We sell science kits online to families and school clubs, and we want to add a DIY tracked tank, driven from a steering-wheel remote.
The kits travel by parcel, so broken pieces, wrong builds and tanks that won't run all come back to us.

1. Volume: 50,000 kits a year, made by a toy moulder. Each mould may have one slide at most.
2. A child of eight builds the tank with one small cross-head screwdriver, without glue or solder. Left and right pieces must not be there to mix up. The remote arrives assembled.
3. It drives forward and back and turns on the spot both ways. It reaches at least 0.4 m/s on a hard floor.
4. The remote works from 20 m without being aimed.
5. The tank runs at 6 V from AA cells (IEC R6), which the customer adds. The remote takes AA cells too.
6. The built tank stays within 280 x 140 x 130 mm, with 10 mm clear of the floor between its tracks. The remote is at most 135 mm across.
7. All pieces pack into 260 x 220 x 75 mm. Tank and remote weigh at most 500 g together, with cells.
8. Parts from our other kits must screw onto the tank: 5 mm hole grid, 2.2 mm tapping screws.
9. Children will lift it by whatever sticks out, and that must do no damage. A fall from a 750 mm table must not break or bend anything.
10. A jammed track must not overheat a motor, and the battery lead must not fit a motor's connector.
11. It must pass EN 71-1 and EN IEC 62115 for ages eight and up.
12. Any damaged piece can be replaced at home from a posted spare.

---

## What a turn on the spot demands

I assume 0.3 kg for the tank with its cells, so it weighs 2.9 N. Turning on the spot scrubs both tracks sideways, which sets the drive torque. With 137 mm between the axles, 100 mm between the tracks and a friction of 0.9:

- Scrubbing moment: 0.9 x 2.9 N x 0.137 m / 4 = 0.089 N m.
- Pull per track: 0.089 / 0.1 = 0.89 N.
- Torque per wheel: 0.89 N x 0.0247 m = 0.022 N m. With losses I allow 0.03.

A bought 48:1 gearmotor runs at 200 rpm free on 6 V, stalls at 0.08 N m and can hold 0.02 continuously. Turns therefore run at up to 1.5 times the continuous rating. That stays open: a command may last a minute and be repeated, so the controller must limit turning time, or the motors must be stronger. Free speed is 20.9 rad/s x 0.0247 m = 0.52 m/s. It stays above 0.4 m/s up to about 0.018 N m a side.

## Layout

| Choice | At the brief's limits | Result |
|---|---|---|
| One motor, a brake on each track | Pivots round a stopped track, never on the spot | out |
| One gearmotor per track | Tracks run opposite ways | chosen |
| Gearboxes on top of the deck | Axle at 28 mm puts the deck's ribs at 28 - 11.25 - 2.5 - 5 = 9.3 mm, under the 10 mm limit | out |
| Gearboxes under the deck | Lowest screw heads at 12.7 mm | chosen |
| Linked tracks | 2 x 48 bars would be 96 links for a child to join | out |
| One-piece soft tracks | Stretched on by hand | chosen |

With the gearmotors underneath, the deck's top is free for the turret and a flat holder for four AA cells. The receiver hangs below. The deck is 140 x 85 mm with 1.75 mm holes on the 5 mm grid. Ribs 5 mm deep run between the rows of holes. The ends of the saddles' and brackets' screws would stand up to 1.7 mm above the deck, so eight blind domes, 3.2 mm high, cover them.

## Tracks without sprocket teeth

Each track is a loop with horns on both sides of the wheel's paddles, so it stays on in a turn. It drives by friction. It is 3 mm short on the wheelbase, which I estimate gives 2 N in each run. At a friction of 0.6 over half a turn, the tight side can carry e^(0.6π) = 6.6 times the slack side. With 4 N shared between the runs, that passes 2.9 N x 0.0247 m = 0.07 N m, over twice what a turn needs. Stretched TPE slackens in time; the tension that remains is to be tested.

## One saddle for either side

A saddle wraps each gearbox and is held by two long screws. The track pulls the gearbox rearward with 4 N, and the gearbox's own peg bears on a tooth in the saddle. The saddle has two inboard screw holes, so the same piece, turned round, fits the other side. Tracks, drive wheels, brackets, barrels and strips also have no left or right version. The gearmotors do, as their soldered leads are mirror images. Both must be wired alike, with leads that suit either side and one bridge reversed.

## Idlers on one axle

Both rear wheels run free on a 2 mm axle, so they can turn opposite ways. A child leaning on one wheel with 50 N bends the axle over 10.6 mm: 50 x 10.6 / 0.785 mm³ = 675 MPa. Soft wire would stay bent, so the axle must be hardened to class 10.9, which yields at about 900 MPa. A fall brings 2.9 N x 0.75 m = 2.2 J, and the axle springs back from only about 0.05 J. A thicker axle or a stop for the wheels must be worked out. Slots in the two steel brackets move the axle 1.5 mm each way to set track tension.

## Barrels that will be used as handles

The barrels stick out furthest, so they will be grabbed. With a stiff barrel, the worst case is the tank's whole weight across one muzzle, 142 mm from the turret screw. A 6 x 0.91 mm strip has 3.5 mm of width left beside its hole: 2.9 x 142 / (3.5 x 0.91² / 6) = 850 MPa. Full-hard 301 yields at about 965 MPa and bears that. A 6 mm wide ABS neck would need about 3.2 mm of thickness just to reach its strength, with nothing left for a fall. A bent strip can be replaced with two screws.

Landing on the muzzle of a hard barrel would bend even the steel strip. The barrels are therefore of the tracks' soft TPE, with a stiffness of about 20 MPa. Even folded to a radius of 5 mm, a barrel passes on only 20 x 83 mm⁴ / 5 = 332 N mm, and the strip bears 2.9 x 142 = 412 N mm. The price is a droop of about 7 mm at the muzzle.

## A wheel with four keys

Two rockers in the remote each work two tactile switches, one for each of the four commands. A plunger sits 14 mm from the pivot and moves 0.55 mm, so a rocker tilts 2.2 degrees. I use 2.4 GHz radio because infrared would have to be aimed. The battery door closes with a captive screw.

## Current and leads

A motor draws 0.16 A free and 1 A stalled, so a turn at 0.03 N m takes 0.16 + 0.84 x 0.03 / 0.08 = 0.48 A. Each motor has a resettable fuse that holds 0.5 A. On real cells a stall may draw less than 1 A and not trip every fuse, so the controller also drops any command held for a minute. It stops both motors when the signal is lost.

A new press restarts that minute, so the controller senses each motor's current too. A motor that draws over 0.55 A for 2 s stays off for a minute, whatever is pressed. A jam then heats it with 6 W x 2 s / 62 s = 0.19 W on average, while running free takes 0.16 A x 6 V = 0.96 W. Down to 4 V a stall still draws 4 / 6 = 0.67 A. If the cells sag below that for 2 s, both motors stay off for a minute.

Leads are 26 AWG. Motor plugs have 2 mm pitch. The battery plug has 2.5 mm pitch and is too large for the motors' sockets.

Swapped motor plugs would exchange forward and back, so the motors' sockets sit at opposite edges of the receiver. From a motor's strap it is 31 mm to its own socket and 45 mm to the other. The shorter wire of each pair is 42 mm long beyond the strap, which leaves room to plug in but not to cross.

## Pieces

At 50,000 kits a year, moulds and press tools are justified. Most of the deeper moulded walls carry draft.

| Piece | Material | Process and what it asks |
|---|---|---|
| Deck, turret, wheels | ABS | Moulded, open and shut |
| Saddle | ABS | Moulded, one slide |
| Barrel | TPE | Moulded, one slide |
| Remote shells, door, grips, rockers, cap, slider | ABS | Moulded; grips and cap cemented |
| Track | TPE | Moulded round a mandrel and stretched off |
| Collar | LDPE | Moulded; soft enough to push on by thumb |
| Axle bracket | Steel DC01 | Stamped, one bend |
| Barrel strip | Stainless spring steel 301 | Stamped, one bend of 21 degrees |
| Axle | 23MnB4 | Cold formed, knurled, hardened, plated |
| Two boards | FR4 | Populated and soldered |
| Gearmotors, cell holder, switches, plugs, screws | various | Bought |

## Building and repair

1. Lay the gearmotors under the deck and screw on the saddles.
2. Fit the brackets, axle, idlers and collars, then the drive wheels.
3. Screw on the holder and receiver, and plug in three leads.
4. Screw strips to barrels, the turret to the deck and the strips to the turret.
5. Stretch on the tracks and set their tension.

The tank takes 22 screws, all cross-head. The collars push on, and nothing on the tank is glued, so every piece or soldered unit can be replaced.

## Cemented grips and soldered contacts remain

The model that follows doesn't have the remote's clips and pressed contacts asked for in the table below. The grips' solid pegs are too stiff to snap in. Clips that a child can't pull off have to be worked out, and so do springs that reach the board from the battery bay. Both hold up release.

## Against the brief

| Need | Verdict |
|---|---|
| Volume, one slide per mould | Met |
| Built by a child of eight | One screwdriver: met. No left or right pieces: missed until the gearmotors' leads are changed. Building by children: to be tested |
| Commands, 0.4 m/s | Turns on the spot: torque met by calculation, but the motors' continuous rating is exceeded and 0.48 A is close under the fuse's 0.5 A. Turning time, or motors and fuses, must change; long turns are to be tested. Speed 0.52 m/s free; loaded, to be tested |
| 20 m reach | To be tested |
| 6 V, AA cells | Met: four in the tank, two in the remote |
| Tank size | Met: at most 248 x 123 x 117 mm |
| Floor clearance | Met: 12.7 mm |
| Remote | Met: 121 mm across |
| Packed size | Tracks laid flat (23 mm) under the remote (33 mm) make 56 mm; to be tested with the insert |
| Mass | Met by estimate: 410 to 435 g with all cells |
| 5 mm grid | Met; the free holes give 2.5 mm of thread, whose hold is to be tested with the other kits' parts. These must lie clear of the domes |
| Lifting by whatever sticks out | A barrel's strip holds by calculation; the barrel's root, the screw threads and the collars' hold when a wheel is pulled are to be tested |
| Table fall | The soft barrels fold before a strip bends, by calculation. A landing on a rear wheel is likely to bend the axle, which must change. All falls, and the screws' hold in the TPE, are to be tested |
| Jammed track | Fuse, stall sensing and time limit; to be tested |
| Battery plug | Met: 6.4 mm long, for an opening of 4.9 mm. The motor plugs end only 3 mm short of each other's sockets, so the leads need a length tolerance; the slack is to be tested |
| Toy standards | To be tested |
| Spares | Met for the tank. Missed in the remote: the front shell comes only with its grips and cap, and the back shell only with its grips, board and soldered contacts. The grips and cap must clip on and the contacts press on the board; both to be tested |

design.py (build123d, millimetres) builds the pieces and their assembly, and ends with product, the parts list, where each made piece names the folder of its shop programs. Part 1 of 2:

FILE: design.py
"""Radio-controlled tracked tank kit with its steering-wheel remote. x points rearward, y to the tank's right."""

import functools
import math

from build123d import *


DRAFT, FINE_DRAFT = 1.0, 0.6  # degrees on moulded walls, and on bosses and boxes
SCREW_D, SCREW_HEAD, PILOT, CLEAR = 2.2, 4.2, 1.75, 2.5  # tapping screws for plastics
SHORT_SCREW, LONG_SCREW, SHELL_SCREW = 7, 28, 9.5  # lengths
PLAY = 0.2  # on the diameter of moulded running fits

# Wheels and tracks
WHEEL_R, RING_R, RING_T = 25.5, 18.5, 2.4
PADDLES, PADDLE_T, PADDLE_W, SPOKE_W, PADDLE_R = 8, 1.9, 10, 5, 12.5
WHEEL_HUB_R, HUB_HOLE_R, RING_SLOT_R = 9, 6, 22
TRACK_W, TRACK_T, CROWN_R, BARS, BAR_GAP = 23, 2.5, 30, 48, 4.2
GUIDE_Y, GUIDE_W, EDGE_WEB_W, HORN_R = PADDLE_W / 2 + 0.3, 1.7, 1.5, 22.5  # the inner webs and their horns flank the paddles
WEB_R, WEB_T, WEB_SLOPE = 24.1, 1.1, 3  # all four webs lie on one pitch line, but for their draft
FRONT_X, REAR_X, TRACK_Y = -74.5, 62.5, 50  # the paddles pass the deck, and the tracks the holder, with 2.5 of room
WHEELBASE = REAR_X - FRONT_X
STRETCH = 3  # play takes 0.45 of it, and track and chassis give 1.3 mm a newton: each run pulls with 2 N
TRACK_RUN = WHEELBASE - STRETCH
AXLE_Z = WHEEL_R + TRACK_T
AXLE_D, AXLE_L, AXLE_CHAMFER, AXLE_HOLE, IDLER_BORE = 2, 113, 0.3, 2.2, 2.2
KNURL_L = 3
COLLAR_D, COLLAR_L, COLLAR_BORE = 5.2, 4.5, 1.9
HUB_OUT, END_PLAY = 3, 0.25  # a hub's outer end from the wheel's middle, and the room at each end of an idler's hub
HUB_FLOOR, SOCKET_L, SOCKET_PLAY = 1.5, 8, 0.05  # in the drive wheel's hub

# Bought TT gearmotor, 48:1; its z is the output shaft and its motor lies at -x
BOX_W, BOX_T, BOX_NOSE, BOX_BACK = 22.5, 18.8, 11.3, 26.3
SPLIT = BOX_T / 2
LUG_X, LUG_W, LUG_T, MOUNT_HOLE = 14.3, 5.4, 3, 3
MOUNT_HOLES = [(-20.5, 8.75), (-20.5, -8.75)]
BOX_SCREWS = [(-23.3, 5.3), (-23.3, -5.3)]
PEG_X, PEG_D, PEG_H = -11, 4, 2  # the locating peg, on the face with the shaft and the case's screws
SHAFT_D, SHAFT_FLATS, SHAFT_OUT, SHAFT_HOLE = 5.4, 3.7, 9, 1.8
MOTOR_D, MOTOR_FLATS, MOTOR_L, MOTOR_CAP, MOTOR_BOSS, MOTOR_TAG_Y = 20.1, 15.1, 25, 5, 6.1, 6.6
CRADLE_END, CRADLE_T, HOOK_X = -37, 17.5, -32
STRAP_W, STRAP_T = 10, 0.9
MOTOR_Y = 27.5

# Deck
DECK_L, DECK_W, DECK_T, GRID = 140, 85, 2.5, 5
UNDER_Z = AXLE_Z + BOX_W / 2
DECK_Z = UNDER_Z + DECK_T
DECK_GROOVES, GROOVE_W = [(-47.5, 42), (0, 37), (47.5, 42)], 2  # middle and length, along the centre line
GROOVE_FLOOR = 1.2
LEAD_WINDOW = (0.5, 21.5, 9, 7)  # lets the holder's plug through
DECK_WINDOWS = [(-52.5, -22.5, 5, 7), (-37.5, -22.5, 5, 7), (45, 37.5, 12, 7), (25, 15, 7, 12), LEAD_WINDOW]
BOSS_D, BOSS_H, LOW_BOSS, SADDLE_BOSS, RX_BOSS = 2 * SCREW_D, 3.5, 2, 2.6, 6  # under the deck, so that each screw has two diameters of thread
SCREW_DOME_H, SCREW_DOME_ROOM = 3.2, 2.1  # on the deck, over the ends of the saddles' and brackets' screws
DECK_RIB_T, DECK_RIB_H = 1.5, 5  # under the deck, between its rows of holes
LONG_RIBS = [(-65, 65, 2.5), (-50, -10, 12.5), (-15, 65, 27.5)]  # from x, to x, and y on both sides
CROSS_RIBS = [(-65, 11.5), (-55, 11.5), (-50, 12.5), (-10, 27.5), (40, 27.5), (65, 27.5)]  # x, and the reach to both sides

# Motor saddles and axle brackets
SADDLE_X, SADDLE_L, SADDLE_W, SADDLE_FLOOR, SADDLE_SKIN = -60, 15, 30, 2, 1.2
SADDLE_SCREW_Y, SADDLE_SCREW_X = 12.5, GRID / 2
BED_GAP, BED_CRUSH = 0.25, 0.04  # two crush ribs bridge the gap under the gearbox and press it to the deck
TOOTH_H, TOOTH_FLANK = 3, 20  # in the outboard leg: the gearbox's peg bears on it against the track's pull
BRACKET_T, BRACKET_R, BRACKET_L, BRACKET_FOOT, BRACKET_DROP, BRACKET_CORNER = 0.76, 0.76, 18, 7.5, 12.5, 2
BRACKET_SCREW_Y, BRACKET_Y, BRACKET_Z = 35, 39.4, UNDER_Z - LOW_BOSS  # screws, the leg's outer face and the foot's top
BRACKET_HOLES = [(x, BRACKET_Z - AXLE_Z - up) for x in (-GRID, 0, GRID) for up in (0, GRID)]
TAKE_UP = 1.5  # each way, in the brackets' slots: it sets the tracks' tension

# Turret and barrels; like the holder, the turret is screwed on a little to the right of the centre slot
TURRET_X, TURRET_Y = -22.5, 7.5
TURRET_L, TURRET_W, TURRET_H, TURRET_T, TURRET_R, TURRET_WALL, TURRET_EYE = 32, 34, 17.5, 2, 9, 1.5, 9
LEG_L, LEG_T, FOOT_Y, FOOT_T, SKIRT_W, SKIRT_H, TURRET_RING_R = 17, 1.8, 20, 2, 19, 10, 13.2
FEET = [(TURRET_X + GRID / 2, TURRET_Y + side * FOOT_Y) for side in (-1, 1)]
BARREL_L, BARREL_W, RIB_T, MUZZLE_D, MUZZLE_L, MUZZLE_BORE = 134.5, 6.6, 3.2, 9, 10.5, 6.4
BARREL_Y, ELEVATION, SPLAY = 10, 21, 2
STRIP_T, STRIP_W, STRIP_R, STRIP_FLAT, STRIP_RISE, BARREL_SCREW_X = 0.91, 6, 3.7, 3.2, 7.6, 4.5

# Holder for four AA cells (IEC R6)
HOLDER_X, HOLDER_Y = 25, 5
HOLDER_L, HOLDER_W, HOLDER_H, HOLDER_WALL, HOLDER_FLOOR = 57.5, 62, 15.5, 1.5, 1.5
CELL_D, CELL_L, BAY_PITCH, CELL_Z, EYELET_D, EYELET_SHANK, EYELET_SUNK, WIRE = 14.3, 50.3, 15, 9, 5.4, 3, 0.5, 0.6
BAYS = [(k - 1.5) * BAY_PITCH for k in range(4)]
HOLDER_SCREWS = [(-GRID / 2, -5 * GRID), (GRID / 2, 5 * GRID)]

# Receiver, hung under the deck with its parts downward
RX_X, RX_L, RX_W, RX_T, RX_CORNER = 15, 53, 36, 1.6, 2
RX_HOLES = [(x, y) for x in (-22.5, 22.5) for y in (-15, 15)]
RX_MOTORS, RX_BATTERY, RX_SWITCH = [(-17.5, 14), (-17.5, -14)], (-8.5, -12.5), (5.5, -12.5)  # the motors' sockets are too far apart for their leads to cross
MOTOR_PLUG = dict(pitch=2, length=5.9, width=4.5, height=6, pin=0.5)  # JST PH
BATTERY_PLUG = dict(pitch=2.5, length=7.4, width=5.75, height=7, pin=0.64)  # JST XH: too large for the motors' sockets
PLUG_Y, PLUG_HEAD = -0.55, 2  # a housing's middle from its pins, and how far a plug stands out of it
SOCKET_HOLE, BATTERY_HOLE, SWITCH_PITCH, SWITCH_HOLE, SMALL_SWITCH_HOLE = 0.75, 1, 4.7, 1.6, 0.9

# Remote: z points out of its face, the lamp is at +y, and the shells part at z = 0
RIM_R, TUBE_R, SEAT_R, GRIP_R, SHELL_WALL = 50, 10, 8.2, 10.6, 1.8
RIM_END, GRIP_SPAN, GRIP_GROOVES, GRIP_PEGS = 47, 39.5, (-25, 0, 25), (-12.5, 12.5)  # degrees from the x axis
GRIP_SEAM = 0.1  # each half of a grip stops short of the joint, so that it beds on its own shell
HUB_R, HUB_H, DOME_R, HUB_EDGE, BRIDGE_H = 41, 13.6, 135, 6.5, 4.4
BACK_H, BACK_R = 17.4, 33
WINDOW_R, WINDOW_APEX = 26.5, -10.5
ROCKER_IN, ROCKER_OUT, ROCKER_SPAN, ROCKER_PROUD, ROCKER_WALL, ROCKER_GAP = 19, 34.5, 49, 0.9, 1.3, 0.35
CAP_D, CAP_Z, CAP_FLANGE = 20, 10, 23
LAMP_Y, LAMP_PITCH, LAMP_BOSS_D, LAMP_BOSS_Y = 41.5, 2.5, 7, 44
TX_R, TX_T, TX_Z = 38, 1.2, 0.25
TX_HOLES, TX_SWITCH = [(0, -19), (-12, 19), (12, 19)], (0, 27.5)
SLIDER_SLOT, SLIDER_FOOT, FLANGE_L, FLANGE_T = 8.6, 6.4, 15, 1.5  # the power slider's opening in the back, and the foot and flange that guide it
FOOT_GAP, FLANGE_GAP, LEVER_PLAY = 0.1, 0.3, 0.3  # to the switch, to the shell, and along the travel at the switch's lever
KEY_R, KEY_ANGLE, KEY_H, KEY_TRAVEL, KEY_PLAY = 26.5, 32, 4.3, 0.25, 0.3
TRUNNION_D, FORK_ROOM = 3.2, 0.5  # the trunnions bear on the board, and the forks leave room above them and under their own feet
PIVOT_Z = TX_Z + TX_T + TRUNNION_D / 2 + 0.05
SHELL_SCREWS, SHELL_SCREW_Z = (48, 132, 240, 300), -3  # degrees round the rim
BAY_L, BAY_W, BAY_WALL, CELL_Y = 55, 30.4, 1.4, 7.5  # takes two AA cells (IEC R6)
BAY_Z = TX_Z - BAY_WALL
REMOTE_CELL_Z = BAY_Z - CELL_D / 2 - 0.1
DOOR_T, DOOR_LEDGE, DOOR_SCREW_Y, DOOR_TABS, DOOR_TAB_W = 1.5, 0.7, 19.8, (-12, 12), 6
DOOR_SCREW, NECK_D, NECK_L, DOOR_HOLE, DOOR_BOSS = 9, 1.5, 4, 1.9, 1  # the screw's thread is wider than the door's hole, so it stays captive
NOTCH_AT, NOTCH_W, NOTCH_L, NOTCH_DEPTH = (4.3, DOOR_SCREW_Y + 0.5), 3, 6, 2.3  # lets a fingernail under the door's tongue
PLATE_T, CONTACT_X, TAG_HOLE = 0.3, BAY_L / 2 - 0.15, 1.6
CONTACT_TAGS = [(-CONTACT_X, CELL_Y), (-CONTACT_X, -CELL_Y), (CONTACT_X, CELL_Y)]  # plus, minus, link
REMOTE_AT, REMOTE_TURN = (-44, -89.95, 47.7), (49, 0, -7.5)

BASE = (Align.CENTER, Align.CENTER, Align.MIN)
SIDES, CENTRE = (-1, 1), [(0, 0)]


def polar(radius, degrees):
    return radius * math.cos(math.radians(degrees)), radius * math.sin(math.radians(degrees))


def lean(height, degrees=DRAFT):
    return abs(height) * math.tan(math.radians(degrees))


def post(places, d, root, tip, draft=FINE_DRAFT, mode=Mode.ADD):
    """Round bosses or core pins along z, d across at the root and drafted toward the tip."""
    ends = (d / 2, d / 2 - lean(tip - root, draft))[:: 1 if tip > root else -1]
    with Locations(*[(x, y, min(root, tip)) for x, y in places]):
        if draft:
            Cone(*ends, abs(tip - root), align=BASE, mode=mode)
        else:
            Cylinder(d / 2, abs(tip - root), align=BASE, mode=mode)


def bore(places, d, mouth, floor, draft=0):
    post(places, d, mouth, floor, draft, Mode.SUBTRACT)


def prism(outline, height, degrees):
    """A level outline raised (or, if height is negative, sunk) with walls that lean in by degrees."""
    face = outline.face()
    solid = Solid.extrude(face, Vector(0, 0, height))
    walls = [f for f in solid.faces() if abs(f.normal_at().Z) < 0.5]
    return solid.draft(walls, Plane(face.center(), z_dir=(0, 0, height)), degrees) if degrees else solid


def block(places, length, width, root, tip, draft=FINE_DRAFT, radius=0, mode=Mode.ADD):
    """Ribs, pads or pockets along z, at size at the root and drafted toward the tip."""
    with BuildSketch(Plane.XY.offset(root)) as outline:
        RectangleRounded(length, width, radius) if radius else Rectangle(length, width)
    with Locations(*places):
        add(prism(outline.sketch, tip - root, draft), mode=mode)


def wedge(apex, half_angle, z=0.0, way=0, reach=90):
    """A triangle that opens from its apex along way."""
    with BuildSketch(Plane.XY.offset(z)) as outline:
        Polygon(apex, *[(apex[0] + x, apex[1] + y) for x, y in (polar(reach, way + s * half_angle) for s in SIDES)], align=None)
    return outline.sketch


# ---------------------------------------------------------------- Deck, saddles and brackets


SADDLE_H = BOX_W + BED_GAP + SADDLE_FLOOR
GUIDE_Z = -(BOX_W + PEG_D) / 2 - 0.5  # the screws run in bores from the saddle's floor up to just under the gearbox's peg
SADDLE_HOLES = [(-SADDLE_SCREW_X, -SADDLE_SCREW_Y), (SADDLE_SCREW_X, -SADDLE_SCREW_Y), (0, SADDLE_SCREW_Y)]
SADDLE_SCREWS = [(SADDLE_X + x, s * (MOTOR_Y + y)) for s in SIDES for x, y in SADDLE_HOLES[1:]]
BRACKET_SCREWS = [(REAR_X + t * GRID, s * BRACKET_SCREW_Y) for s in SIDES for t in SIDES]
DECK_BOSSES = {  # places by height
    BOSS_H: FEET[1:] + [(HOLDER_X + x, HOLDER_Y + y) for x, y in HOLDER_SCREWS],
    DECK_RIB_H: FEET[:1],  # it stands in a rib
    RX_BOSS: [(RX_X + x, y) for x, y in RX_HOLES],
    SADDLE_BOSS: SADDLE_SCREWS,
    LOW_BOSS: BRACKET_SCREWS}


def deck_holes():
    columns, rows = round(DECK_L / GRID), round(DECK_W / GRID) // 2
    fine = [((i + 0.5) * GRID - DECK_L / 2, j * GRID) for i in range(columns) for j in range(-rows, rows + 1) if j]
    coarse = [(3 * GRID * i, 3 * GRID * (j + 0.5)) for i in range(-4, 5) for j in range(-3, 3)]
    plain = [place for place in fine + coarse if all(math.dist(place, boss) > (BOSS_D + PILOT) / 2 for bosses in DECK_BOSSES.values() for boss in bosses)]
    return [(x, y) for x, y in plain if all(abs(x - wx) > l / 2 + 1.4 or abs(y - wy) > w / 2 + 1.4 for wx, wy, l, w in DECK_WINDOWS)]


def make_deck():
    with BuildPart() as deck:
        with BuildSketch():
            RectangleRounded(DECK_L, DECK_W, 1.5)
            for x, y, length, width in DECK_WINDOWS:
                with Locations((x, y)):
                    RectangleRounded(length, width, 0.6, mode=Mode.SUBTRACT)
        extrude(amount=DECK_T)
        with BuildSketch(Plane.XY.offset(GROOVE_FLOOR)):
            for x, length in DECK_GROOVES:
                with Locations((x, 0)):
                    SlotOverall(length, GROOVE_W)
        extrude(amount=DECK_T, mode=Mode.SUBTRACT)
        for start, end, y in LONG_RIBS:
            block([((start + end) / 2, s * y) for s in SIDES], end - start + DECK_RIB_T, DECK_RIB_T, 0, -DECK_RIB_H)
        for x, reach in CROSS_RIBS:
            block([(x, 0)], DECK_RIB_T, 2 * reach + DECK_RIB_T, 0, -DECK_RIB_H)
        block([(x, y + math.copysign(2, math.copysign(MOTOR_Y, y) - y)) for x, y in SADDLE_SCREWS], 2, 2 * (SADDLE_SCREW_Y - SPLIT - 2) - PLAY, 0, -LOW_BOSS)  # the gearboxes lie between these pads
        post(SADDLE_SCREWS + BRACKET_SCREWS, BOSS_D, DECK_T, DECK_T + SCREW_DOME_H)
        fillet(deck.edges().group_by(Axis.Z)[-1], 1.2)
        for height, places in DECK_BOSSES.items():
            post(places, BOSS_D, 0, -height)
            bore(places, PILOT + 0.1, -height, DECK_T + (SCREW_DOME_ROOM if places in (SADDLE_SCREWS, BRACKET_SCREWS) else 0), FINE_DRAFT)
        bore(SADDLE_SCREWS, 3.1, -SADDLE_BOSS, 0.8 - SADDLE_BOSS, 45)  # lead-in for the long screws
        pins = [Solid.make_cylinder(PILOT / 2, DECK_T + 2, Plane((x, y, -1))) for x, y in deck_holes()]
        add(Compound(pins), mode=Mode.SUBTRACT, clean=False)
    return deck.part


def saddle_room():
    """What the saddle leaves free: the gearbox's bed, hollow legs with a tooth that stops its peg on either hand, and notches that take the deck's bosses"""
    bed, floor, reach = BOX_T + PLAY + 2 * lean(BOX_W, FINE_DRAFT), SADDLE_FLOOR - SADDLE_H, SADDLE_W / 2 - SADDLE_SKIN
    peg_x, notch = SADDLE_X - FRONT_X + PEG_X, BOSS_D - 0.6
    tooth = 2 * (abs(peg_x) - PLAY + lean(BOX_W / 2 + GUIDE_Z, TOOTH_FLANK)) - PEG_D / math.cos(math.radians(TOOTH_FLANK))  # across its root
    with BuildPart() as room:
        block([(s * peg_x, -reach / 2) for s in SIDES], PEG_D + PLAY + 2 * lean(BOX_W, FINE_DRAFT), reach, 0, GUIDE_Z)
        block([(0, reach / 2)], 6, reach, 0, GUIDE_Z)
        block([(s * 4.2, reach / 2) for s in SIDES], 3.4, reach, 0, floor)
        with BuildSketch(Plane.XZ):
            with Locations((0, GUIDE_Z)):
                Trapezoid(tooth, TOOTH_H, 90 - TOOTH_FLANK, align=(Align.CENTER, Align.MIN))
        extrude(amount=CLEAR / 2 - SADDLE_SCREW_Y, mode=Mode.SUBTRACT)  # it ends short of the screw
        block(CENTRE, 2 * SADDLE_L, bed, 0, floor)
        block([(0, -SADDLE_W / 2)], 2 * SADDLE_SCREW_X + notch, SADDLE_W, 0, -SADDLE_BOSS - PLAY)
        block([(0, SADDLE_W / 2)], notch, SADDLE_W, 0, -SADDLE_BOSS - PLAY)
        block([(s * GRID, 0) for s in SIDES], 0.9, 6, floor, BED_CRUSH - BOX_W, 40, mode=Mode.SUBTRACT)
    return room.part


def saddle_windows():
    with BuildPart() as windows:
        with BuildSketch(Plane.XZ.offset(SPLIT + 1)):
            with Locations((-3.2, -8.5), (3.2, -8.5)):
                RectangleRounded(3.2, 8, 0.8)
        extrude(amount=6)
    return windows.part


def make_saddle():
    """Its legs land on the deck at z = 0, and its inboard side is -y."""
    with BuildPart() as saddle:
        block(CENTRE, SADDLE_L + 0.4, SADDLE_W + 0.2, 0, -SADDLE_H, radius=0.8)
        add(saddle_room(), mode=Mode.SUBTRACT)
        bore(SADDLE_HOLES, CLEAR + 0.1, -SADDLE_H, GUIDE_Z, FINE_DRAFT)
        add(saddle_windows(), mode=Mode.SUBTRACT)
    return saddle.part


def make_axle_bracket():
    """The foot lies under z = 0, with the leg's outer face at y = 0."""
    with BuildPart() as bracket:
        with BuildSketch(Plane.YZ) as section:
            Polygon((0, 0), (-BRACKET_FOOT, 0), (-BRACKET_FOOT, -BRACKET_T), (-BRACKET_T, -BRACKET_T), (-BRACKET_T, -BRACKET_DROP), (0, -BRACKET_DROP), align=None)
            fillet(section.vertices().sort_by_distance((0, 0, 0))[1], BRACKET_R)
            fillet(section.vertices().sort_by_distance((0, 0, 0))[0], BRACKET_R + BRACKET_T)
        extrude(amount=BRACKET_L / 2, both=True)
        fillet(bracket.edges().filter_by(Axis.Y).group_by(Axis.Z)[0] + bracket.edges().filter_by(Axis.Z).group_by(Axis.Y)[0], BRACKET_CORNER)
        with BuildSketch():
            with Locations(*[(s * GRID, BRACKET_SCREW_Y - BRACKET_Y) for s in SIDES]):
                SlotCenterToCenter(2 * TAKE_UP, CLEAR)
        extrude(amount=-BRACKET_T, mode=Mode.SUBTRACT)
        with BuildSketch(Plane.XZ):
            with Locations(*[(x, -drop) for x, drop in BRACKET_HOLES]):
                Circle(AXLE_HOLE / 2)
        extrude(amount=BRACKET_T, mode=Mode.SUBTRACT)
    return bracket.part


def make_axle():
    with BuildPart() as axle:
        Cylinder(AXLE_D / 2, AXLE_L)
        chamfer(axle.edges().filter_by(GeomType.CIRCLE), AXLE_CHAMFER)
    return axle.part


COLLAR_Y = TRACK_Y + HUB_OUT + END_PLAY


def make_collar():
    """A soft blind cap: a thumb pushes it on until the axle's end meets its floor, which sets the idlers' end play."""
    with BuildPart() as collar:
        post(CENTRE, COLLAR_D, 0, COLLAR_L)
        chamfer(collar.edges().group_by(Axis.Z)[-1], 0.3)
        bore(CENTRE, COLLAR_BORE, 0, AXLE_L / 2 - COLLAR_Y)
        chamfer(collar.faces().sort_by(Axis.Z)[0].inner_wires()[0].edges(), 0.3)
    return collar.part


# ---------------------------------------------------------------- Wheels and tracks


def crown(across, lift=0.0):
    """Radius of the wheel's crowned tread, or of a face of the track that lies so far above it."""
    return WHEEL_R - CROWN_R + math.sqrt((CROWN_R + lift) ** 2 - across**2)


@functools.cache
def paddle_wheel():
    """What both wheels share: a slotted ring, eight stepped paddles and a pierced hub. The middle plane is z = 0."""
    step, edge = 360 / PADDLES, PADDLE_W / 2
    apex = PADDLE_T / 2 / math.sin(math.radians(step / 2))
    with BuildPart() as wheel:
        with BuildSketch(Plane.XZ) as outline:
            with BuildLine():
                Polyline((crown(edge), edge), (PADDLE_R + 1.5, edge), (PADDLE_R, SPOKE_W / 2), (0, SPOKE_W / 2), (0, -SPOKE_W / 2), (PADDLE_R, -SPOKE_W / 2), (PADDLE_R + 1.5, -edge), (crown(edge), -edge))
                ThreePointArc((crown(edge), -edge), (WHEEL_R, 0), (crown(edge), edge))
            make_face()
            fillet(outline.vertices().filter_by(lambda v: abs(v.Y) > edge - 0.1), 1.2)
        revolve(axis=Axis.Z)
        for s in SIDES:  # pockets between the paddles open outward, for draft
            pocket = prism(wedge((apex, 0), step / 2, s * RING_T / 2, reach=WHEEL_R + 4), s * edge, -DRAFT)
            with PolarLocations(0, PADDLES, step / 2):
                add(pocket, mode=Mode.SUBTRACT)
        with BuildSketch():
            Circle(RING_R)
            Circle(WHEEL_HUB_R, mode=Mode.SUBTRACT)
            with PolarLocations(0, PADDLES // 2, angular_range=180):
                Rectangle(2 * WHEEL_R, PADDLE_T, mode=Mode.SUBTRACT)
            with PolarLocations(RING_SLOT_R, PADDLES, step / 2):
                RectangleRounded(2.2, 6.4, 0.7)
            for s in SIDES:
                with PolarLocations(RING_SLOT_R, PADDLES, step / 2 + s * 14):
                    Circle(0.65)
            with PolarLocations(HUB_HOLE_R, PADDLES, step / 2):
                Circle(0.95)
        extrude(amount=RING_T / 2, both=True, mode=Mode.SUBTRACT)
        with BuildSketch():
            Circle(WHEEL_HUB_R)
            Circle(WHEEL_HUB_R - 1.4, mode=Mode.SUBTRACT)
        extrude(amount=SPOKE_W / 2, both=True)
    return wheel.part


SHAFT_END = MOTOR_Y + SPLIT + SHAFT_OUT - TRACK_Y  # in the drive wheel's coordinates
IDLER_IN = TRACK_Y - BRACKET_Y - END_PLAY


def flatted(d, flats, z):
    with BuildSketch(Plane.XY.offset(z)) as section:
        Circle(d / 2)
        Rectangle(flats, d, mode=Mode.INTERSECT)
    return section.sketch


def make_drive_wheel():
    """It slips over the flats of a TT shaft, and a screw deep in its hub draws it onto the shaft's end."""
    with BuildPart() as wheel:
        add(paddle_wheel())
        post(CENTRE, 8.4, 0, SHAFT_END - SOCKET_L)
        post(CENTRE, 7, 0, HUB_OUT + 1)
        add(prism(flatted(SHAFT_D + SOCKET_PLAY, SHAFT_FLATS + SOCKET_PLAY, SHAFT_END), -SOCKET_L, -FINE_DRAFT), mode=Mode.SUBTRACT)
        chamfer(wheel.faces().sort_by(Axis.Z)[0].inner_wires()[0].edges(), 0.4)
        bore(CENTRE, SCREW_HEAD + 0.5, HUB_OUT + 1, SHAFT_END + HUB_FLOOR, FINE_DRAFT)
        bore(CENTRE, CLEAR, SHAFT_END, SHAFT_END + HUB_FLOOR)
    return wheel.part


def make_idler_wheel():
    """Its hub reaches in to the bracket, which holds it off the deck."""
    with BuildPart() as wheel:
        add(paddle_wheel())
        post(CENTRE, 6, 0, -IDLER_IN)
        post(CENTRE, 6, 0, HUB_OUT)
        bore(CENTRE, IDLER_BORE, -IDLER_IN, HUB_OUT)
        chamfer(wheel.edges().filter_by(GeomType.CIRCLE).filter_by(lambda e: abs(e.radius - IDLER_BORE / 2) < 0.01), 0.3)
    return wheel.part


TRACK_RUNS = [Plane((s * TRACK_RUN / 2, 0, 0), x_dir=(0, -s, 0), z_dir=(-s, 0, 0)) for s in SIDES]  # where each starts; x is radial and y across


def web(across, lift=0.0):
    """Radius of the webs' inner faces, or of a face so far above them."""
    return WEB_R + lift - lean(abs(across) - GUIDE_Y, WEB_SLOPE)


def track_section(plane):
    """Through a bar: an arch that lies on the wheel's tread, with a horn at each side of the paddles."""
    half, outer = TRACK_W / 2, GUIDE_Y + GUIDE_W
    with BuildSketch(plane) as section:
        with BuildLine():
            for lift in (0, TRACK_T):
                ThreePointArc((crown(half, lift), -half), (crown(0, lift), 0), (crown(half, lift), half))
            for s in SIDES:
                Line((crown(half), s * half), (crown(half, TRACK_T), s * half))
        make_face()
        for s in SIDES:
            horn = [(HORN_R, outer), (HORN_R, GUIDE_Y + 0.4), (WEB_R - 0.5, GUIDE_Y), (WHEEL_R, GUIDE_Y), (WHEEL_R, outer)]
            Polygon(*[(r, s * y) for r, y in horn[::s]], align=None)
    return section.sketch


def track_stations():
    """The place of each gap between two bars: on the line through the axles, with x turned outward."""
    radius = WEB_R + WEB_T / 2
    half_loop = TRACK_RUN + math.pi * radius
    for k in range(BARS):
        half, run = divmod(2 * half_loop * k / BARS + BAR_GAP, half_loop)
        along = Location((min(run, TRACK_RUN) - TRACK_RUN / 2, 0, 0), (0, 0, math.degrees(max(run - TRACK_RUN, 0) / radius) - 90))
        yield Rot(0, 0, 180 * half) * along


def make_track():
    """One loop of TPE, Shore 90 A, round both wheels, whose axles are along z. It is moulded with straight runs, not as a round ring"""
    with BuildPart() as gap:
        with BuildSketch(Plane.XZ):
            with Locations((WHEEL_R, 0)):
                Rectangle(4 * TRACK_T, TRACK_W + 2)
            for inner, outer in ((GUIDE_Y, GUIDE_Y + GUIDE_W), (TRACK_W / 2 - EDGE_WEB_W, TRACK_W / 2)):  # the webs stay
                for s in SIDES:
                    Polygon(*[(web(y, lift), s * y) for y, lift in ((outer, 0), (inner, 0), (inner, WEB_T), (outer, WEB_T))][::s], align=None, mode=Mode.SUBTRACT)
        extrude(amount=BAR_GAP / 2, both=True)
        with BuildSketch():  # the horns taper
            Polygon((WEB_R - 0.3, -BAR_GAP / 2), (WEB_R - 0.3, BAR_GAP / 2), (HORN_R - 1, BAR_GAP / 2 + 1.2), (HORN_R - 1, -BAR_GAP / 2 - 1.2), align=None)
        extrude(amount=GUIDE_Y + GUIDE_W + 0.5, both=True)
    with BuildPart() as track:
        for start in TRACK_RUNS:
            extrude(track_section(start), TRACK_RUN)
            revolve(track_section(start), Axis(start.origin, (0, 0, 1)), 180)
        with Locations(*track_stations()):
            add(gap.part, mode=Mode.SUBTRACT)
    return track.part


# ---------------------------------------------------------------- Turret and barrels


def turret_notches():
    with BuildPart() as notches:
        for plane, places, reach in ((Plane.XZ, (-2.6, 2.6), TURRET_W / 2), (Plane.YZ, (-7.2, -2.4, 2.4, 7.2), TURRET_L / 2)):
            for s in SIDES:
                with BuildSketch(plane.offset(s * (reach - TURRET_WALL - 0.3))):
                    with Locations(*[(u, TURRET_H) for u in places]):
                        Trapezoid(2.4, 8, 88, rotation=180)
                extrude(amount=s * 3)
    return notches.part


def turret_leg(side, thickness, inset=0.0):
    """It leans outward and narrows toward its foot, for draft."""
    under = TURRET_H - TURRET_T
    with BuildPart() as leg:
        for z in (under, 0):
            slope = lean(under - z, FINE_DRAFT)
            with BuildSketch(Plane.XY.offset(z)):
                with Locations((0, side * (TURRET_W / 2 - LEG_T + inset + thickness / 2 + slope))):
                    Rectangle(LEG_L - 2 * slope, thickness)
        loft()
    return leg.part


def make_turret():
    """A perforated cap on a ring, with two legs that end in feet and a notched skirt at front and back."""
    under = TURRET_H - TURRET_T
    with BuildPart() as turret:
        block(CENTRE, TURRET_L, TURRET_W, under, TURRET_H, 0, TURRET_R)
        add([turret_leg(s, LEG_T) for s in SIDES])
        block([(s * (TURRET_L - TURRET_WALL) / 2, 0) for s in SIDES], TURRET_WALL, SKIRT_W, under, TURRET_H - SKIRT_H)
        block([(s * TURRET_L / 2, y) for s in SIDES for y in (-4.8, 0, 4.8)], 2 * TURRET_WALL + 0.2, 2.2, TURRET_H - SKIRT_H, TURRET_H - SKIRT_H + 2.5, mode=Mode.SUBTRACT)
        post(CENTRE, 2 * TURRET_RING_R, under, 0, DRAFT)
        bore(CENTRE, 2 * (TURRET_RING_R - 1.3), 0, under, DRAFT)
        with BuildSketch():
            with Locations(*[(0, s * (FOOT_Y + TURRET_W / 2 - 1) / 2) for s in SIDES]):
                Rectangle(LEG_L - 0.6, FOOT_Y - TURRET_W / 2 + 1)
            with Locations(*[(t * GRID / 2, s * FOOT_Y) for s in SIDES for t in SIDES]):
                Circle(3.1)
                Circle(CLEAR / 2, mode=Mode.SUBTRACT)
        extrude(amount=FOOT_T)
        bore(CENTRE, TURRET_EYE, under, TURRET_H)
        bore([polar(TURRET_EYE / 2, 45 * (k + 0.5)) for k in range(8)], 1.8, under, TURRET_H)  # the eye is fluted
        block([(0, s * (BARREL_Y + 0.2)) for s in SIDES], 4.4, 4.8, under, TURRET_H - SHORT_SCREW, 2)  # bosses for the barrels' screws
        bore([(0, s * BARREL_Y) for s in SIDES], PILOT, TURRET_H - SHORT_SCREW, TURRET_H)
        bore([polar(7, 45 * k) for k in range(8) if k % 4 != 2] + [polar(10, a + s * 25) for a in (0, 180) for s in (-1, 0, 1)] + [(s * 10, t * 12) for s in SIDES for t in SIDES], 1.3, under, TURRET_H)
        add(turret_notches(), mode=Mode.SUBTRACT)
    return turret.part


def make_barrel():
    """A pierced rib of cross section along x, which ends in a short tube."""
    half, rib, neck = BARREL_W / 2, RIB_T / 2, BARREL_L - MUZZLE_L
    with BuildPart() as barrel:
        with BuildSketch(Plane.YZ) as section:
            Rectangle(BARREL_W, RIB_T - 0.4)
            Rectangle(RIB_T, BARREL_W)
            fillet(section.vertices().filter_by(lambda v: max(abs(v.X), abs(v.Y)) > half - 0.1), 0.7)
        extrude(amount=neck + 1)
        with BuildSketch():
            Polygon((neck, 0), (neck, half), (neck + 1.2, MUZZLE_D / 2), (BARREL_L, MUZZLE_D / 2), (BARREL_L, MUZZLE_BORE / 2), (neck + 2.5, MUZZLE_BORE / 2 - 0.15), (neck + 2.5, 0), align=None)
        revolve(axis=Axis.X)
        with BuildSketch(Plane.XZ):
            Polygon((0, 0), (0.1, half), (-1, half), (-1, -half), (0.1, -half), align=None)
        extrude(amount=half, both=True, mode=Mode.SUBTRACT)  # draft on the root
        post([(BARREL_SCREW_X, 0)], 2 * SCREW_D + 0.2, 0, -half)
        bore([(BARREL_SCREW_X, 0)], PILOT, -half, half)
        bore([(BARREL_SCREW_X + 5 + 2.5 * k, 0) for k in range(int((neck - BARREL_SCREW_X - 6) / 2.5) + 1)], 1.25, half, -0.3, DRAFT)
    return barrel.part


STRIP_BEND = Pos(STRIP_FLAT, 0, STRIP_T + STRIP_R) * Rot(0, -ELEVATION, 0) * Pos(0, 0, -STRIP_T - STRIP_R)  # underside of the raised leg, where it starts


def make_barrel_strip():
    """A spring strip with a hole at each end: one lies on the turret, the other rises toward +x. It bears the tank when that is lifted by one barrel."""
    with BuildPart() as strip:
        for place, reach in ((Pos(STRIP_FLAT, 0, 0), -STRIP_FLAT), (STRIP_BEND, STRIP_RISE)):
            with BuildSketch(place):
                with Locations((reach / 2, 0)):
                    Rectangle(abs(reach), STRIP_W)
                with Locations((reach, 0)):
                    Circle(STRIP_W / 2)
                    Circle(CLEAR / 2, mode=Mode.SUBTRACT)
            extrude(amount=STRIP_T)
        with BuildSketch(Plane.YZ.offset(STRIP_FLAT)):
            Rectangle(STRIP_W, STRIP_T, align=(Align.CENTER, Align.MIN))
        revolve(axis=Axis((STRIP_FLAT, 0, STRIP_T + STRIP_R), (0, -1, 0)), revolution_arc=ELEVATION)
    return strip.part


# ---------------------------------------------------------------- Bought parts of the vehicle


def cradle_section(radius, flats, x):
    with BuildSketch(Plane.YZ.offset(x)) as section:
        with Locations((0, SPLIT)):
            Circle(radius)
            Rectangle(3 * radius, flats, mode=Mode.INTERSECT)
    return section.sketch


def make_gearbox():
    """The gearmotor's case, with the motor's cradle and two hooks for the strap."""
    with BuildPart() as case:
        with BuildSketch() as outline:
            with Locations(((BOX_NOSE - BOX_BACK) / 2, 0)):
                Rectangle(BOX_NOSE + BOX_BACK, BOX_W)
            fillet(outline.vertices().group_by(Axis.X)[-1], 4)
        extrude(amount=BOX_T)
        fillet(case.edges().filter_by(Plane.XY).filter_by(lambda e: e.center().X > 1 - BOX_BACK), 1)
        extrude(cradle_section(BOX_W / 2 - 0.1, CRADLE_T, -BOX_BACK), CRADLE_END + BOX_BACK)
        extrude(cradle_section(MOTOR_D / 2, MOTOR_FLATS, -BOX_BACK), -MOTOR_L, mode=Mode.SUBTRACT)
        for s in SIDES:
            block([(HOOK_X, 0)], 3, 4, SPLIT + s * CRADLE_T / 2, SPLIT + s * (CRADLE_T / 2 + STRAP_T + 0.4), 0)
        block([(LUG_X - 0.5, 0)], LUG_W + 1, LUG_W, SPLIT - LUG_T / 2, SPLIT + LUG_T / 2, 0, 1.2)
        post([(PEG_X, 0)], PEG_D, BOX_T, BOX_T + PEG_H, 0)
        post(CENTRE, 9, BOX_T, BOX_T + 0.4, 0)
        bore([*MOUNT_HOLES, (LUG_X, 0)], MOUNT_HOLE, 0, BOX_T)
        bore(CENTRE, SHAFT_D + PLAY, BOX_T + 1, 1.4)
        bore(BOX_SCREWS, SCREW_HEAD, BOX_T, BOX_T - 1)
        for length, width in ((2.4, 0.55), (0.55, 2.4)):  # the heads of the case's two screws
            block(BOX_SCREWS, length, width, BOX_T - 1, BOX_T - 2, 10, mode=Mode.SUBTRACT)
    return case.part


def make_output_shaft():
    end = BOX_T + SHAFT_OUT
    with BuildPart() as shaft:
        post(CENTRE, SHAFT_D, 1.5, BOX_T + 0.4, 0)
        extrude(flatted(SHAFT_D, SHAFT_FLATS, BOX_T), SHAFT_OUT)
        bore(CENTRE, SHAFT_HOLE, end, end - 7)  # for the wheel's screw
    return shaft.part


MOTOR_END = -BOX_BACK - MOTOR_L
STRAP_END = HOOK_X + 4.5


def make_motor_strap():
    with BuildPart() as strap:
        with BuildSketch(Plane.XZ):
            for grow, mode in ((STRAP_T, Mode.ADD), (0, Mode.SUBTRACT)):
                with Locations((STRAP_END, SPLIT)):
                    RectangleRounded(2 * (STRAP_END - MOTOR_END + grow), CRADLE_T + 2 * grow, 1 + grow, mode=mode)
        extrude(amount=STRAP_W / 2, both=True)
        split(bisect_by=Plane.YZ.offset(STRAP_END), keep=Keep.BOTTOM)
        with Locations((HOOK_X - 0.3, 0, SPLIT)):
            Box(3.6, 4.4, 2 * BOX_T, mode=Mode.SUBTRACT)  # windows for the hooks
        with Locations(Location((MOTOR_END, 0, SPLIT), (0, 90, 0))):
            Cylinder((MOTOR_BOSS + 0.3) / 2, 4, mode=Mode.SUBTRACT)
    return strap.part


def motor_section(inset, z):
    return flatted(MOTOR_D - inset, MOTOR_FLATS - inset, z)


def make_motor_can():
    """130 motor: the front lies on z = 0, the flats face x."""
    with BuildPart() as can:
        extrude(motor_section(0, 0), MOTOR_CAP - MOTOR_L)
        fillet(can.faces().sort_by(Axis.Z)[-1].edges(), 0.9)
    return can.part


def make_motor_cap():
    with BuildPart() as cap:
        extrude(motor_section(0.3, MOTOR_CAP - MOTOR_L), -MOTOR_CAP)
        post(CENTRE, MOTOR_BOSS, -MOTOR_L, -MOTOR_L - 1.5, 0)
        block([(0, s * MOTOR_TAG_Y) for s in SIDES], 2, 0.4, -MOTOR_L, -MOTOR_L - 3, 0)  # solder tags
    return cap.part


def screw(profile, top):
    with BuildPart() as body:
        with BuildSketch(Plane.XZ):
            Polygon(*profile, align=None)
        revolve(axis=Axis.Z)
        for length, width in ((2.4, 0.55), (0.55, 2.4)):  # cross recess
            block(CENTRE, length, width, top, top - 0.9, 10, mode=Mode.SUBTRACT)
    return body.part


def make_pan_screw(length, blunt=False):
    r, head = SCREW_D / 2, SCREW_HEAD / 2
    tip, point_length = (0.8, 0.3) if blunt else (0.2, 1.76)
    return screw([(0, -length), (tip, -length), (r, point_length - length), (r, 0), (head, 0), (head, 1.05), (1.85, 1.5), (1.4, 1.83), (0, 1.83)], 1.83)


def make_sunk_screw(length):
    r = SCREW_D / 2
    return screw([(0, -length), (0.6, -length), (r, 0.8 - length), (r, -1), (SCREW_HEAD / 2, 0), (0, 0)], 0)


def make_door_screw():
    """A countersunk screw with a plain neck between head and thread."""
    r, neck, head = SCREW_D / 2, NECK_D / 2, SCREW_HEAD / 2
    return screw([(0, -DOOR_SCREW), (0.6, -DOOR_SCREW), (r, 0.8 - DOOR_SCREW), (r, -NECK_L), (neck, -NECK_L), (neck, neck - head), (head, 0), (0, 0)], 0)


HOLDER_IN = HOLDER_L / 2 - HOLDER_WALL
PLUS_ENDS = [1, -1, 1, -1]  # the end of each bay that has the eyelet; the spring is at the other
SPRINGS = [(-end, y) for end, y in zip(PLUS_ENDS, BAYS)]
RIVETS = [(end, y) for end, y in zip(PLUS_ENDS, BAYS)] + SPRINGS[:2]


def make_holder_tray():
    with BuildPart() as tray:
        with BuildSketch(Plane.YZ):
            Rectangle(HOLDER_W, 6.5, align=(Align.CENTER, Align.MIN))
            with Locations(*[(y, CELL_Z) for y in BAYS]):
                Circle(CELL_Z - HOLDER_FLOOR, mode=Mode.SUBTRACT)
        extrude(amount=HOLDER_IN, both=True)
        for s in SIDES:
            with BuildSketch(Plane.YZ.offset(s * HOLDER_IN)) as wall:
                Rectangle(HOLDER_W, HOLDER_H, align=(Align.CENTER, Align.MIN))
                fillet(wall.vertices().group_by(Axis.Y)[-1], 2)
            extrude(amount=s * HOLDER_WALL)
            with BuildSketch(Plane.YZ.offset(s * 7.5)):  # lips that curl over the outer cells
                with Locations(*[(y, CELL_Z) for y in (BAYS[0], BAYS[3])]):
                    Circle(HOLDER_W / 2 - BAYS[3])
                    Circle(CELL_Z - HOLDER_FLOOR, mode=Mode.SUBTRACT)
                with Locations((0, CELL_Z + 1.5)):
                    Rectangle(HOLDER_W + 1, 9.4, mode=Mode.INTERSECT)
                    Rectangle(2 * BAYS[3] + 9, 10, mode=Mode.SUBTRACT)
            extrude(amount=s * 16)
        for y in (-BAY_PITCH, 0, BAY_PITCH):  # ribs between the bays, ramped up at both ends
            with BuildSketch(Plane.XZ.offset(y)):
                Polygon((-HOLDER_IN, 1), (HOLDER_IN, 1), (HOLDER_IN, 13), (HOLDER_IN - 9, 7.2), (9 - HOLDER_IN, 7.2), (-HOLDER_IN, 13), align=None)
            extrude(amount=0.35, both=True)
        for end, y in SPRINGS[1:]:  # notches for the springs' tails
            with Locations((end * (HOLDER_IN - 0.35), y - BAY_PITCH / 2, CELL_Z)):
                Box(0.7, 2, 0.7, mode=Mode.SUBTRACT)
        with Locations(*[Location((end * (HOLDER_IN + HOLDER_WALL / 2), y, CELL_Z), (0, 90, 0)) for end, y in RIVETS]):
            Cylinder(EYELET_SHANK / 2, HOLDER_WALL, mode=Mode.SUBTRACT)
        with Locations(*[Location((end * HOLDER_L / 2, y, CELL_Z), (0, 90, 0)) for end, y in RIVETS]):  # the eyelets are set in shallow wells
            Cylinder(EYELET_D / 2 + 1, 2 * EYELET_SUNK, mode=Mode.SUBTRACT)
        with BuildSketch(Plane.YZ.offset(HOLDER_IN)):  # a slit in the rear wall, beside the last bay's rib
            with Locations((BAY_PITCH + 1.2, CELL_Z)):
                SlotOverall(6.5, 1.4, rotation=90)
        extrude(amount=HOLDER_WALL, mode=Mode.SUBTRACT)
        bore(HOLDER_SCREWS, SCREW_HEAD + 0.4, 6, HOLDER_FLOOR)
        bore(HOLDER_SCREWS, SCREW_HEAD, HOLDER_FLOOR, HOLDER_FLOOR - 0.9, 45)
        bore(HOLDER_SCREWS, SCREW_HEAD - 1.8, HOLDER_FLOOR, 0)
        block([(1.3 - HOLDER_IN, LEAD_WINDOW[1] - HOLDER_Y)], 2.6, 6, 0, 6, 0, mode=Mode.SUBTRACT)  # both leads leave through the floor
        block([(0.7 - HOLDER_IN, -6)], 1.4, 3 * BAY_PITCH, 0.6, 3.6, 0, mode=Mode.SUBTRACT)  # the black lead's channel
    return tray.part


def holder_coil(eye):
    """A conical spring on a closed turn at z = 0. Its tail ends in an eye at that y, which an eyelet rivets to the wall."""
    radius, tip_radius, height, turns = 4.3, 2.8, 10.8, 4
    path = Helix(height / turns, height, radius, (0, 0, WIRE / 2 + 0.1), cone_angle=-math.degrees(math.atan((radius - tip_radius) / height)), mode=Mode.PRIVATE)
    with BuildPart() as spring:
        with BuildSketch(Plane(path @ 0, z_dir=path % 0)):
            Circle(WIRE / 2)
        sweep(path=path, is_frenet=True)
        with BuildSketch():
            Circle(radius + 0.4)
            Circle(radius - 0.4, mode=Mode.SUBTRACT)
            with Locations((0, (eye - radius) / 2)):
                Rectangle(WIRE, abs(eye + radius))
            with Locations((0, eye)):
                Circle(EYELET_SHANK / 2 + WIRE)
                Circle(EYELET_SHANK / 2, mode=Mode.SUBTRACT)
        extrude(amount=WIRE)
    return spring.part


def make_holder_spring():
    """The minus terminal, whose tail is held by the eyelet in its middle."""
    return holder_coil(0)


def make_holder_link():
    """A spring whose tail runs to the eyelet of the next bay."""
    return holder_coil(-BAY_PITCH)


def make_holder_eyelet():
    """Its flange clamps a wire against the wall at z = 0; its far end is split into six petals and set."""
    with BuildPart() as eyelet:
        post(CENTRE, EYELET_D, WIRE, WIRE + 0.6, 0)
        fillet(eyelet.edges().group_by(Axis.Z)[-1], 0.45)
        post(CENTRE, EYELET_SHANK, WIRE, EYELET_SUNK - HOLDER_WALL - 0.3, 0)
        with BuildSketch(Plane.XY.offset(EYELET_SUNK - HOLDER_WALL)):
            with PolarLocations(2, 6):
                RectangleRounded(2.2, 1.3, 0.4)
        extrude(amount=-0.3)
        bore(CENTRE, 2.2, 2, -HOLDER_WALL - 1)
    return eyelet.part


def make_socket(pitch, length, width, height, pin):
    """JST header, two poles, on z = 0."""
    with BuildPart() as socket:
        block([(0, PLUG_Y)], length, width, 0, height, 0)
        block([(0, PLUG_Y)], length - 1, width - 1, height, 1.2, 0, mode=Mode.SUBTRACT)
        block([(0, PLUG_Y + width / 2 - 0.25)], 1.2, 0.5, height, 2, 0, mode=Mode.SUBTRACT)  # keyway
        post([(s * pitch / 2, 0) for s in SIDES], pin, 0, -3.4, 0)
    return socket.part


def make_plug(pitch, length, width, height, pin):
    with BuildPart() as plug:
        block([(0, PLUG_Y)], length - 0.96, width - 1, 1.2, height, 0)  # its flanks are a little tight in the socket
        block([(0, PLUG_Y + width / 2 - 0.25)], 1, 0.5, 2.2, height, 0)  # key
        block([(0, PLUG_Y)], length - 0.1, width - 0.1, height, height + PLUG_HEAD, 0)
    return plug.part


def slide_switch_body(length, width, height, lever, travel, pitch, pin):
    with BuildPart() as body:
        block(CENTRE, length, width, 0, height, 0)
        block(CENTRE, lever[0] + travel + 0.2, lever[1] + 0.2, height, height - 1, 0, mode=Mode.SUBTRACT)
        block([(k * pitch, 0) for k in (-1, 0, 1)], pin, 0.4, 0, -3.2, 0)
    return body.part


def slide_switch_lever(length, width, height, lever, travel, pitch, pin):
    with BuildPart() as knob:
        block([(-travel / 2, 0)], *lever, height - 0.95, height + 4, 0)
    return knob.part


MAIN_SWITCH = dict(length=12.7, width=6.9, height=8, lever=(4, 3), travel=4, pitch=SWITCH_PITCH, pin=1.2)
REMOTE_SWITCH = dict(length=8.6, width=4.4, height=4.5, lever=(2, 1.5), travel=2, pitch=2, pin=0.6)


def make_receiver_board():
    with BuildPart() as board:
        block(CENTRE, RX_L, RX_W, 0, RX_T, 0, RX_CORNER)
        bore(RX_HOLES, CLEAR, 0, RX_T)
        bore([(x, y + s * MOTOR_PLUG["pitch"] / 2) for x, y in RX_MOTORS for s in SIDES], SOCKET_HOLE, 0, RX_T)
        bore([(RX_BATTERY[0] + s * BATTERY_PLUG["pitch"] / 2, RX_BATTERY[1]) for s in SIDES], BATTERY_HOLE, 0, RX_T)
        bore([(RX_SWITCH[0] + k * SWITCH_PITCH, RX_SWITCH[1]) for k in (-1, 0, 1)], SWITCH_HOLE, 0, RX_T)
    return board.part


# ---------------------------------------------------------------- Remote


def dome(radius, lift=0.0):
    """Height of the hub's face at a radius, or of a face that lies so far above it."""
    return HUB_H - DOME_R + math.sqrt((DOME_R + lift) ** 2 - radius**2)


def domed(radius, lift, floor):
    """A round solid whose top follows the hub's face."""
    with BuildPart() as body:
        with BuildSketch(Plane.XZ):
            with BuildLine():
                Polyline((0, dome(0, lift)), (0, floor), (radius, floor), (radius, dome(radius, lift)))
                ThreePointArc((radius, dome(radius, lift)), (radius / 2, dome(radius / 2, lift)), (0, dome(0, lift)))
            make_face()
        revolve(axis=Axis.Z)
    return body.part


@functools.cache
def hub_body(side, inset):
    """The hub's front (1) or back (-1), so far inside its skin."""
    edge, high, draft = HUB_R - inset, 20, 7 if side > 0 else 3
    with BuildPart() as window:  # between the two spokes, whose sides run parallel to the rockers' ends
        apex = WINDOW_APEX + inset / math.cos(math.radians(ROCKER_SPAN))
        add(prism(wedge((0, apex), 90 - ROCKER_SPAN, way=-90), side * high, -draft))
        bore(CENTRE, 2 * (WINDOW_R - inset), 0, side * high, draft)
    with BuildPart() as hub:
        with BuildSketch(Plane.XZ.rotated((0, 0, -90))) as profile:
            if side > 0:
                shoulder = edge - 0.3
                with BuildLine():
                    Polyline((0, dome(0, -inset)), (0, 0), (edge, 0), (shoulder, dome(shoulder, -inset)))
                    ThreePointArc((shoulder, dome(shoulder, -inset)), (edge / 2, dome(edge / 2, -inset)), (0, dome(0, -inset)))
                make_face()
                fillet(profile.vertices().sort_by(Axis.X)[-2], HUB_EDGE - inset)
            else:
                Polygon((0, 0), (0, inset - BACK_H), (BACK_R - 0.55 * inset, inset - BACK_H), (edge - 0.6, 0.25 * inset - 7), (edge, 0), align=None)
                fillet(profile.vertices().sort_by(Axis.X)[-2], 9 - inset)
                fillet(profile.vertices().group_by(Axis.Y)[0].sort_by(Axis.X)[-1], 2.5 - inset)
        revolve(axis=Axis.Z)
        add(window.part, mode=Mode.SUBTRACT)
    return hub.part


def half_tube(radius, side, angle):
    """Half of the rim's section, in the upright plane at an angle."""
    with BuildSketch(Plane.XZ.rotated((0, 0, angle))) as section:
        with Locations((RIM_R, 0)):
            Circle(radius)
        split(bisect_by=Plane.XZ, keep=Keep.BOTTOM if side > 0 else Keep.TOP)
    return section.sketch


def rim_sector(radius, side, start, end, mode=Mode.ADD):
    return revolve(half_tube(radius, side, start), Axis.Z, end - start, mode=mode)


def rim_ends(radius, side):
    """The two domes that close the rim at the top."""
    for angle, way in ((RIM_END, 1), (180 - RIM_END, -1)):
        with BuildSketch(Plane.XZ.rotated((0, 0, angle))) as quarter:
            with Locations((RIM_R, 0)):
                Circle(radius)
                Rectangle(radius, radius, align=(Align.MIN, Align.MIN if side > 0 else Align.MAX), mode=Mode.INTERSECT)
        revolve(quarter.sketch, Axis((*polar(RIM_R, angle), 0), (0, 0, way)), 180)


def grip_zone(side, gap, draft):
    """The wedge that a grip takes up, about the x axis."""
    return prism(wedge((-gap / math.sin(math.radians(GRIP_SPAN)), 0), GRIP_SPAN), side * (GRIP_R + 1.5), -draft)


def bridge(side, inner, outer, height, span):
    """The web from hub to rim under a grip, or the room inside it."""
    with BuildSketch(Plane.XZ.rotated((0, 0, -span))) as section:
        with Locations(((inner + outer) / 2, side * height / 2)):
            Rectangle(outer - inner, height)
    return revolve(section.sketch, Axis.Z, 2 * span, mode=Mode.PRIVATE)


@functools.cache
def remote_body(side):
    """One half of the remote as a solid, with seats for the grips."""
    with BuildPart() as seat:
        rim_sector(TUBE_R + 1, side, -GRIP_SPAN - 2, GRIP_SPAN + 2)
        rim_sector(SEAT_R, side, -GRIP_SPAN - 3, GRIP_SPAN + 3, Mode.SUBTRACT)
        add(bridge(side, HUB_R - 3, RIM_R, BRIDGE_H, GRIP_SPAN + 3), mode=Mode.SUBTRACT)
        add(grip_zone(side, 0.15, FINE_DRAFT), mode=Mode.INTERSECT)
    with BuildPart() as body:
        rim_sector(TUBE_R, side, 180 - RIM_END, 360 + RIM_END)
        rim_ends(TUBE_R, side)
        with PolarLocations(0, 2):
            add(seat.part, mode=Mode.SUBTRACT)
        add(hub_body(side, 0))
        with BuildSketch(Plane.XZ.offset(-LAMP_BOSS_Y)):
            Circle(LAMP_BOSS_D / 2)
            split(bisect_by=Plane.XZ, keep=Keep.BOTTOM if side > 0 else Keep.TOP)
        extrude(amount=LAMP_BOSS_Y - HUB_R + 1.5)
    return body.part

@functools.cache
def remote_room(side):
    """The hollow of one half, with the lamp's seat."""
    wide, narrow, span = TUBE_R - SHELL_WALL, SEAT_R - SHELL_WALL, GRIP_SPAN + 2.2
    with BuildPart() as step:
        rim_sector(wide + 1, side, -span - 2, span + 2)
        rim_sector(narrow, side, -span - 3, span + 3, Mode.SUBTRACT)
        add(grip_zone(side, SHELL_WALL, DRAFT), mode=Mode.INTERSECT)
    with BuildPart() as room:
        rim_sector(wide, side, 180 - RIM_END, 360 + RIM_END)
        rim_ends(wide, side)
        with PolarLocations(0, 2):
            add(step.part, mode=Mode.SUBTRACT)
        add(hub_body(side, SHELL_WALL))
        with PolarLocations(0, 2):
            add(bridge(side, HUB_R - 4, RIM_R, BRIDGE_H - SHELL_WALL, GRIP_SPAN - 1))
        for d, reach in ((4, LAMP_Y + 1.05), (3.2, LAMP_BOSS_Y)):  # takes a 3 mm lamp and its flange
            with BuildSketch(Plane.XZ.offset(-reach)):
                Circle(d / 2)
                split(bisect_by=Plane.XZ, keep=Keep.BOTTOM if side > 0 else Keep.TOP)
            extrude(amount=reach - HUB_R + 4)
    return room.part


def rocker_outline(grow, z):
    """A rocker's plan, about the x axis."""
    apex = -grow / math.sin(math.radians(ROCKER_SPAN))
    with BuildSketch(Plane.XY.offset(z)) as outline:
        Circle(ROCKER_OUT + grow)
        Circle(ROCKER_IN - grow, mode=Mode.SUBTRACT)
        Polygon((apex, 0), *[(apex + x, y) for x, y in (polar(90, s * ROCKER_SPAN) for s in SIDES)], align=None, mode=Mode.INTERSECT)
        fillet(outline.vertices().filter_by(lambda v: abs(v.Y) > 1), max(1.4 + grow, 0.5))
    return outline.sketch


SHELL_BOSSES = [polar(RIM_R, angle) for angle in SHELL_SCREWS]
PEG_HOLES = [polar(RIM_R, middle + angle) for middle in (0, 180) for angle in GRIP_PEGS]
KEYS = [polar(KEY_R, middle + s * KEY_ANGLE) for middle in (180, 0) for s in SIDES]


def front_fittings():
    """Screw bosses, forks for the rockers and the centre cap's collar"""
    with BuildPart() as fittings:
        post(SHELL_BOSSES, 4.8, TUBE_R, -1)
        for inner, outer in ((ROCKER_IN - 3.3, ROCKER_IN - 2 * ROCKER_GAP), (ROCKER_OUT + ROCKER_GAP + 0.15, HUB_R - 0.8)):
            block([(s * (inner + outer) / 2, 0) for s in SIDES], outer - inner, TRUNNION_D + 3.2, HUB_H, TX_Z + TX_T + FORK_ROOM)
        with BuildSketch(Plane.YZ):
            with Locations((0, PIVOT_Z + FORK_ROOM - PLAY / 2 - 2)):
                SlotCenterToCenter(4, TRUNNION_D + PLAY, rotation=90)
        extrude(amount=TX_R, both=True, mode=Mode.SUBTRACT)
        post(CENTRE, CAP_FLANGE, HUB_H, CAP_Z)
        bore(SHELL_BOSSES, PILOT + 0.1, -1, 7.5, FINE_DRAFT)
    return fittings.part


def front_openings():
    with BuildPart() as openings:
        extrude(rocker_outline(ROCKER_GAP, 4), HUB_H)
        mirror(about=Plane.YZ)
        post(CENTRE, CAP_D + PLAY, CAP_Z, HUB_H + 1, 0)
        post(PEG_HOLES, 2.1, SEAT_R - SHELL_WALL - 1, SEAT_R + 1, 0)
    return openings.part


@functools.cache
def front_core():
    """The front shell's hollow as its fittings leave it."""
    with BuildPart() as core:
        add(remote_room(1))
        add(front_fittings(), mode=Mode.SUBTRACT)
    return core.part


def make_remote_front():
    with BuildPart() as shell:
        add(remote_body(1))
        add(front_core(), mode=Mode.SUBTRACT)
        post(SHELL_BOSSES, 4.8 - 2 * lean(TUBE_R, FINE_DRAFT), 0, -1)  # spigots that locate the back
        bore(SHELL_BOSSES, PILOT + 0.1, -1, 7.5, FINE_DRAFT)
        add(front_openings(), mode=Mode.SUBTRACT)
    return shell.part


BAY_MOUTH = (BAY_L + 2 * lean(BACK_H + BAY_Z, FINE_DRAFT), BAY_W + 2 * lean(BACK_H + BAY_Z, FINE_DRAFT))


def door_outline(grow):
    with BuildSketch(Plane.XY.offset(-BACK_H)) as outline:
        RectangleRounded(BAY_L + 2 * (DOOR_LEDGE + grow), BAY_W + 2 * (DOOR_LEDGE + grow), 2 + grow)
        with Locations((0, DOOR_SCREW_Y - 3)):
            SlotCenterToCenter(6, 7 + 2 * grow, rotation=90)
    return outline.sketch


def tab_slots():
    """Open from the inside, so that the core forms the ledges under which the door's tabs go."""
    with BuildPart() as slots:
        block([(x, -BAY_W / 2 - 1.6) for x in DOOR_TABS], DOOR_TAB_W + 1, 4, TX_Z, DOOR_T - BACK_H - 0.15)
    return slots.part


def back_fittings():
    """Battery bay, bosses for board and door, and wells for the shell's screws"""
    with BuildPart() as fittings:
        block(CENTRE, BAY_MOUTH[0] + 2 * BAY_WALL, BAY_MOUTH[1] + 2 * BAY_WALL, -BACK_H, TX_Z, radius=1 + BAY_WALL)
        post(TX_HOLES, 4.8, -BACK_H, TX_Z)
        block([(x, math.copysign(BAY_W / 2 + 2, y)) for x, y in TX_HOLES], 3, 2, -BACK_H, TX_Z)
        block([(0, DOOR_SCREW_Y - 1.5)], 9.4, 12.4, -BACK_H, DOOR_T + DOOR_BOSS + 1.3 - BACK_H, radius=4)
        block([NOTCH_AT], NOTCH_W + 2.4, NOTCH_L + 2.4, -BACK_H, NOTCH_DEPTH + 1.2 - BACK_H, radius=1.5)
        block([(0, DOOR_SCREW_Y - 1)], 4.6, 6.6, -BACK_H, DOOR_SCREW + 2 - BACK_H, radius=2.2)
        post(SHELL_BOSSES, 7.8, -TUBE_R, 0)
        bore(SHELL_BOSSES, 4.8, 0, -1)
        bore(TX_HOLES, PILOT, TX_Z, SHELL_WALL - BACK_H + 1, 0.3)
        add(tab_slots(), mode=Mode.SUBTRACT)
    return fittings.part
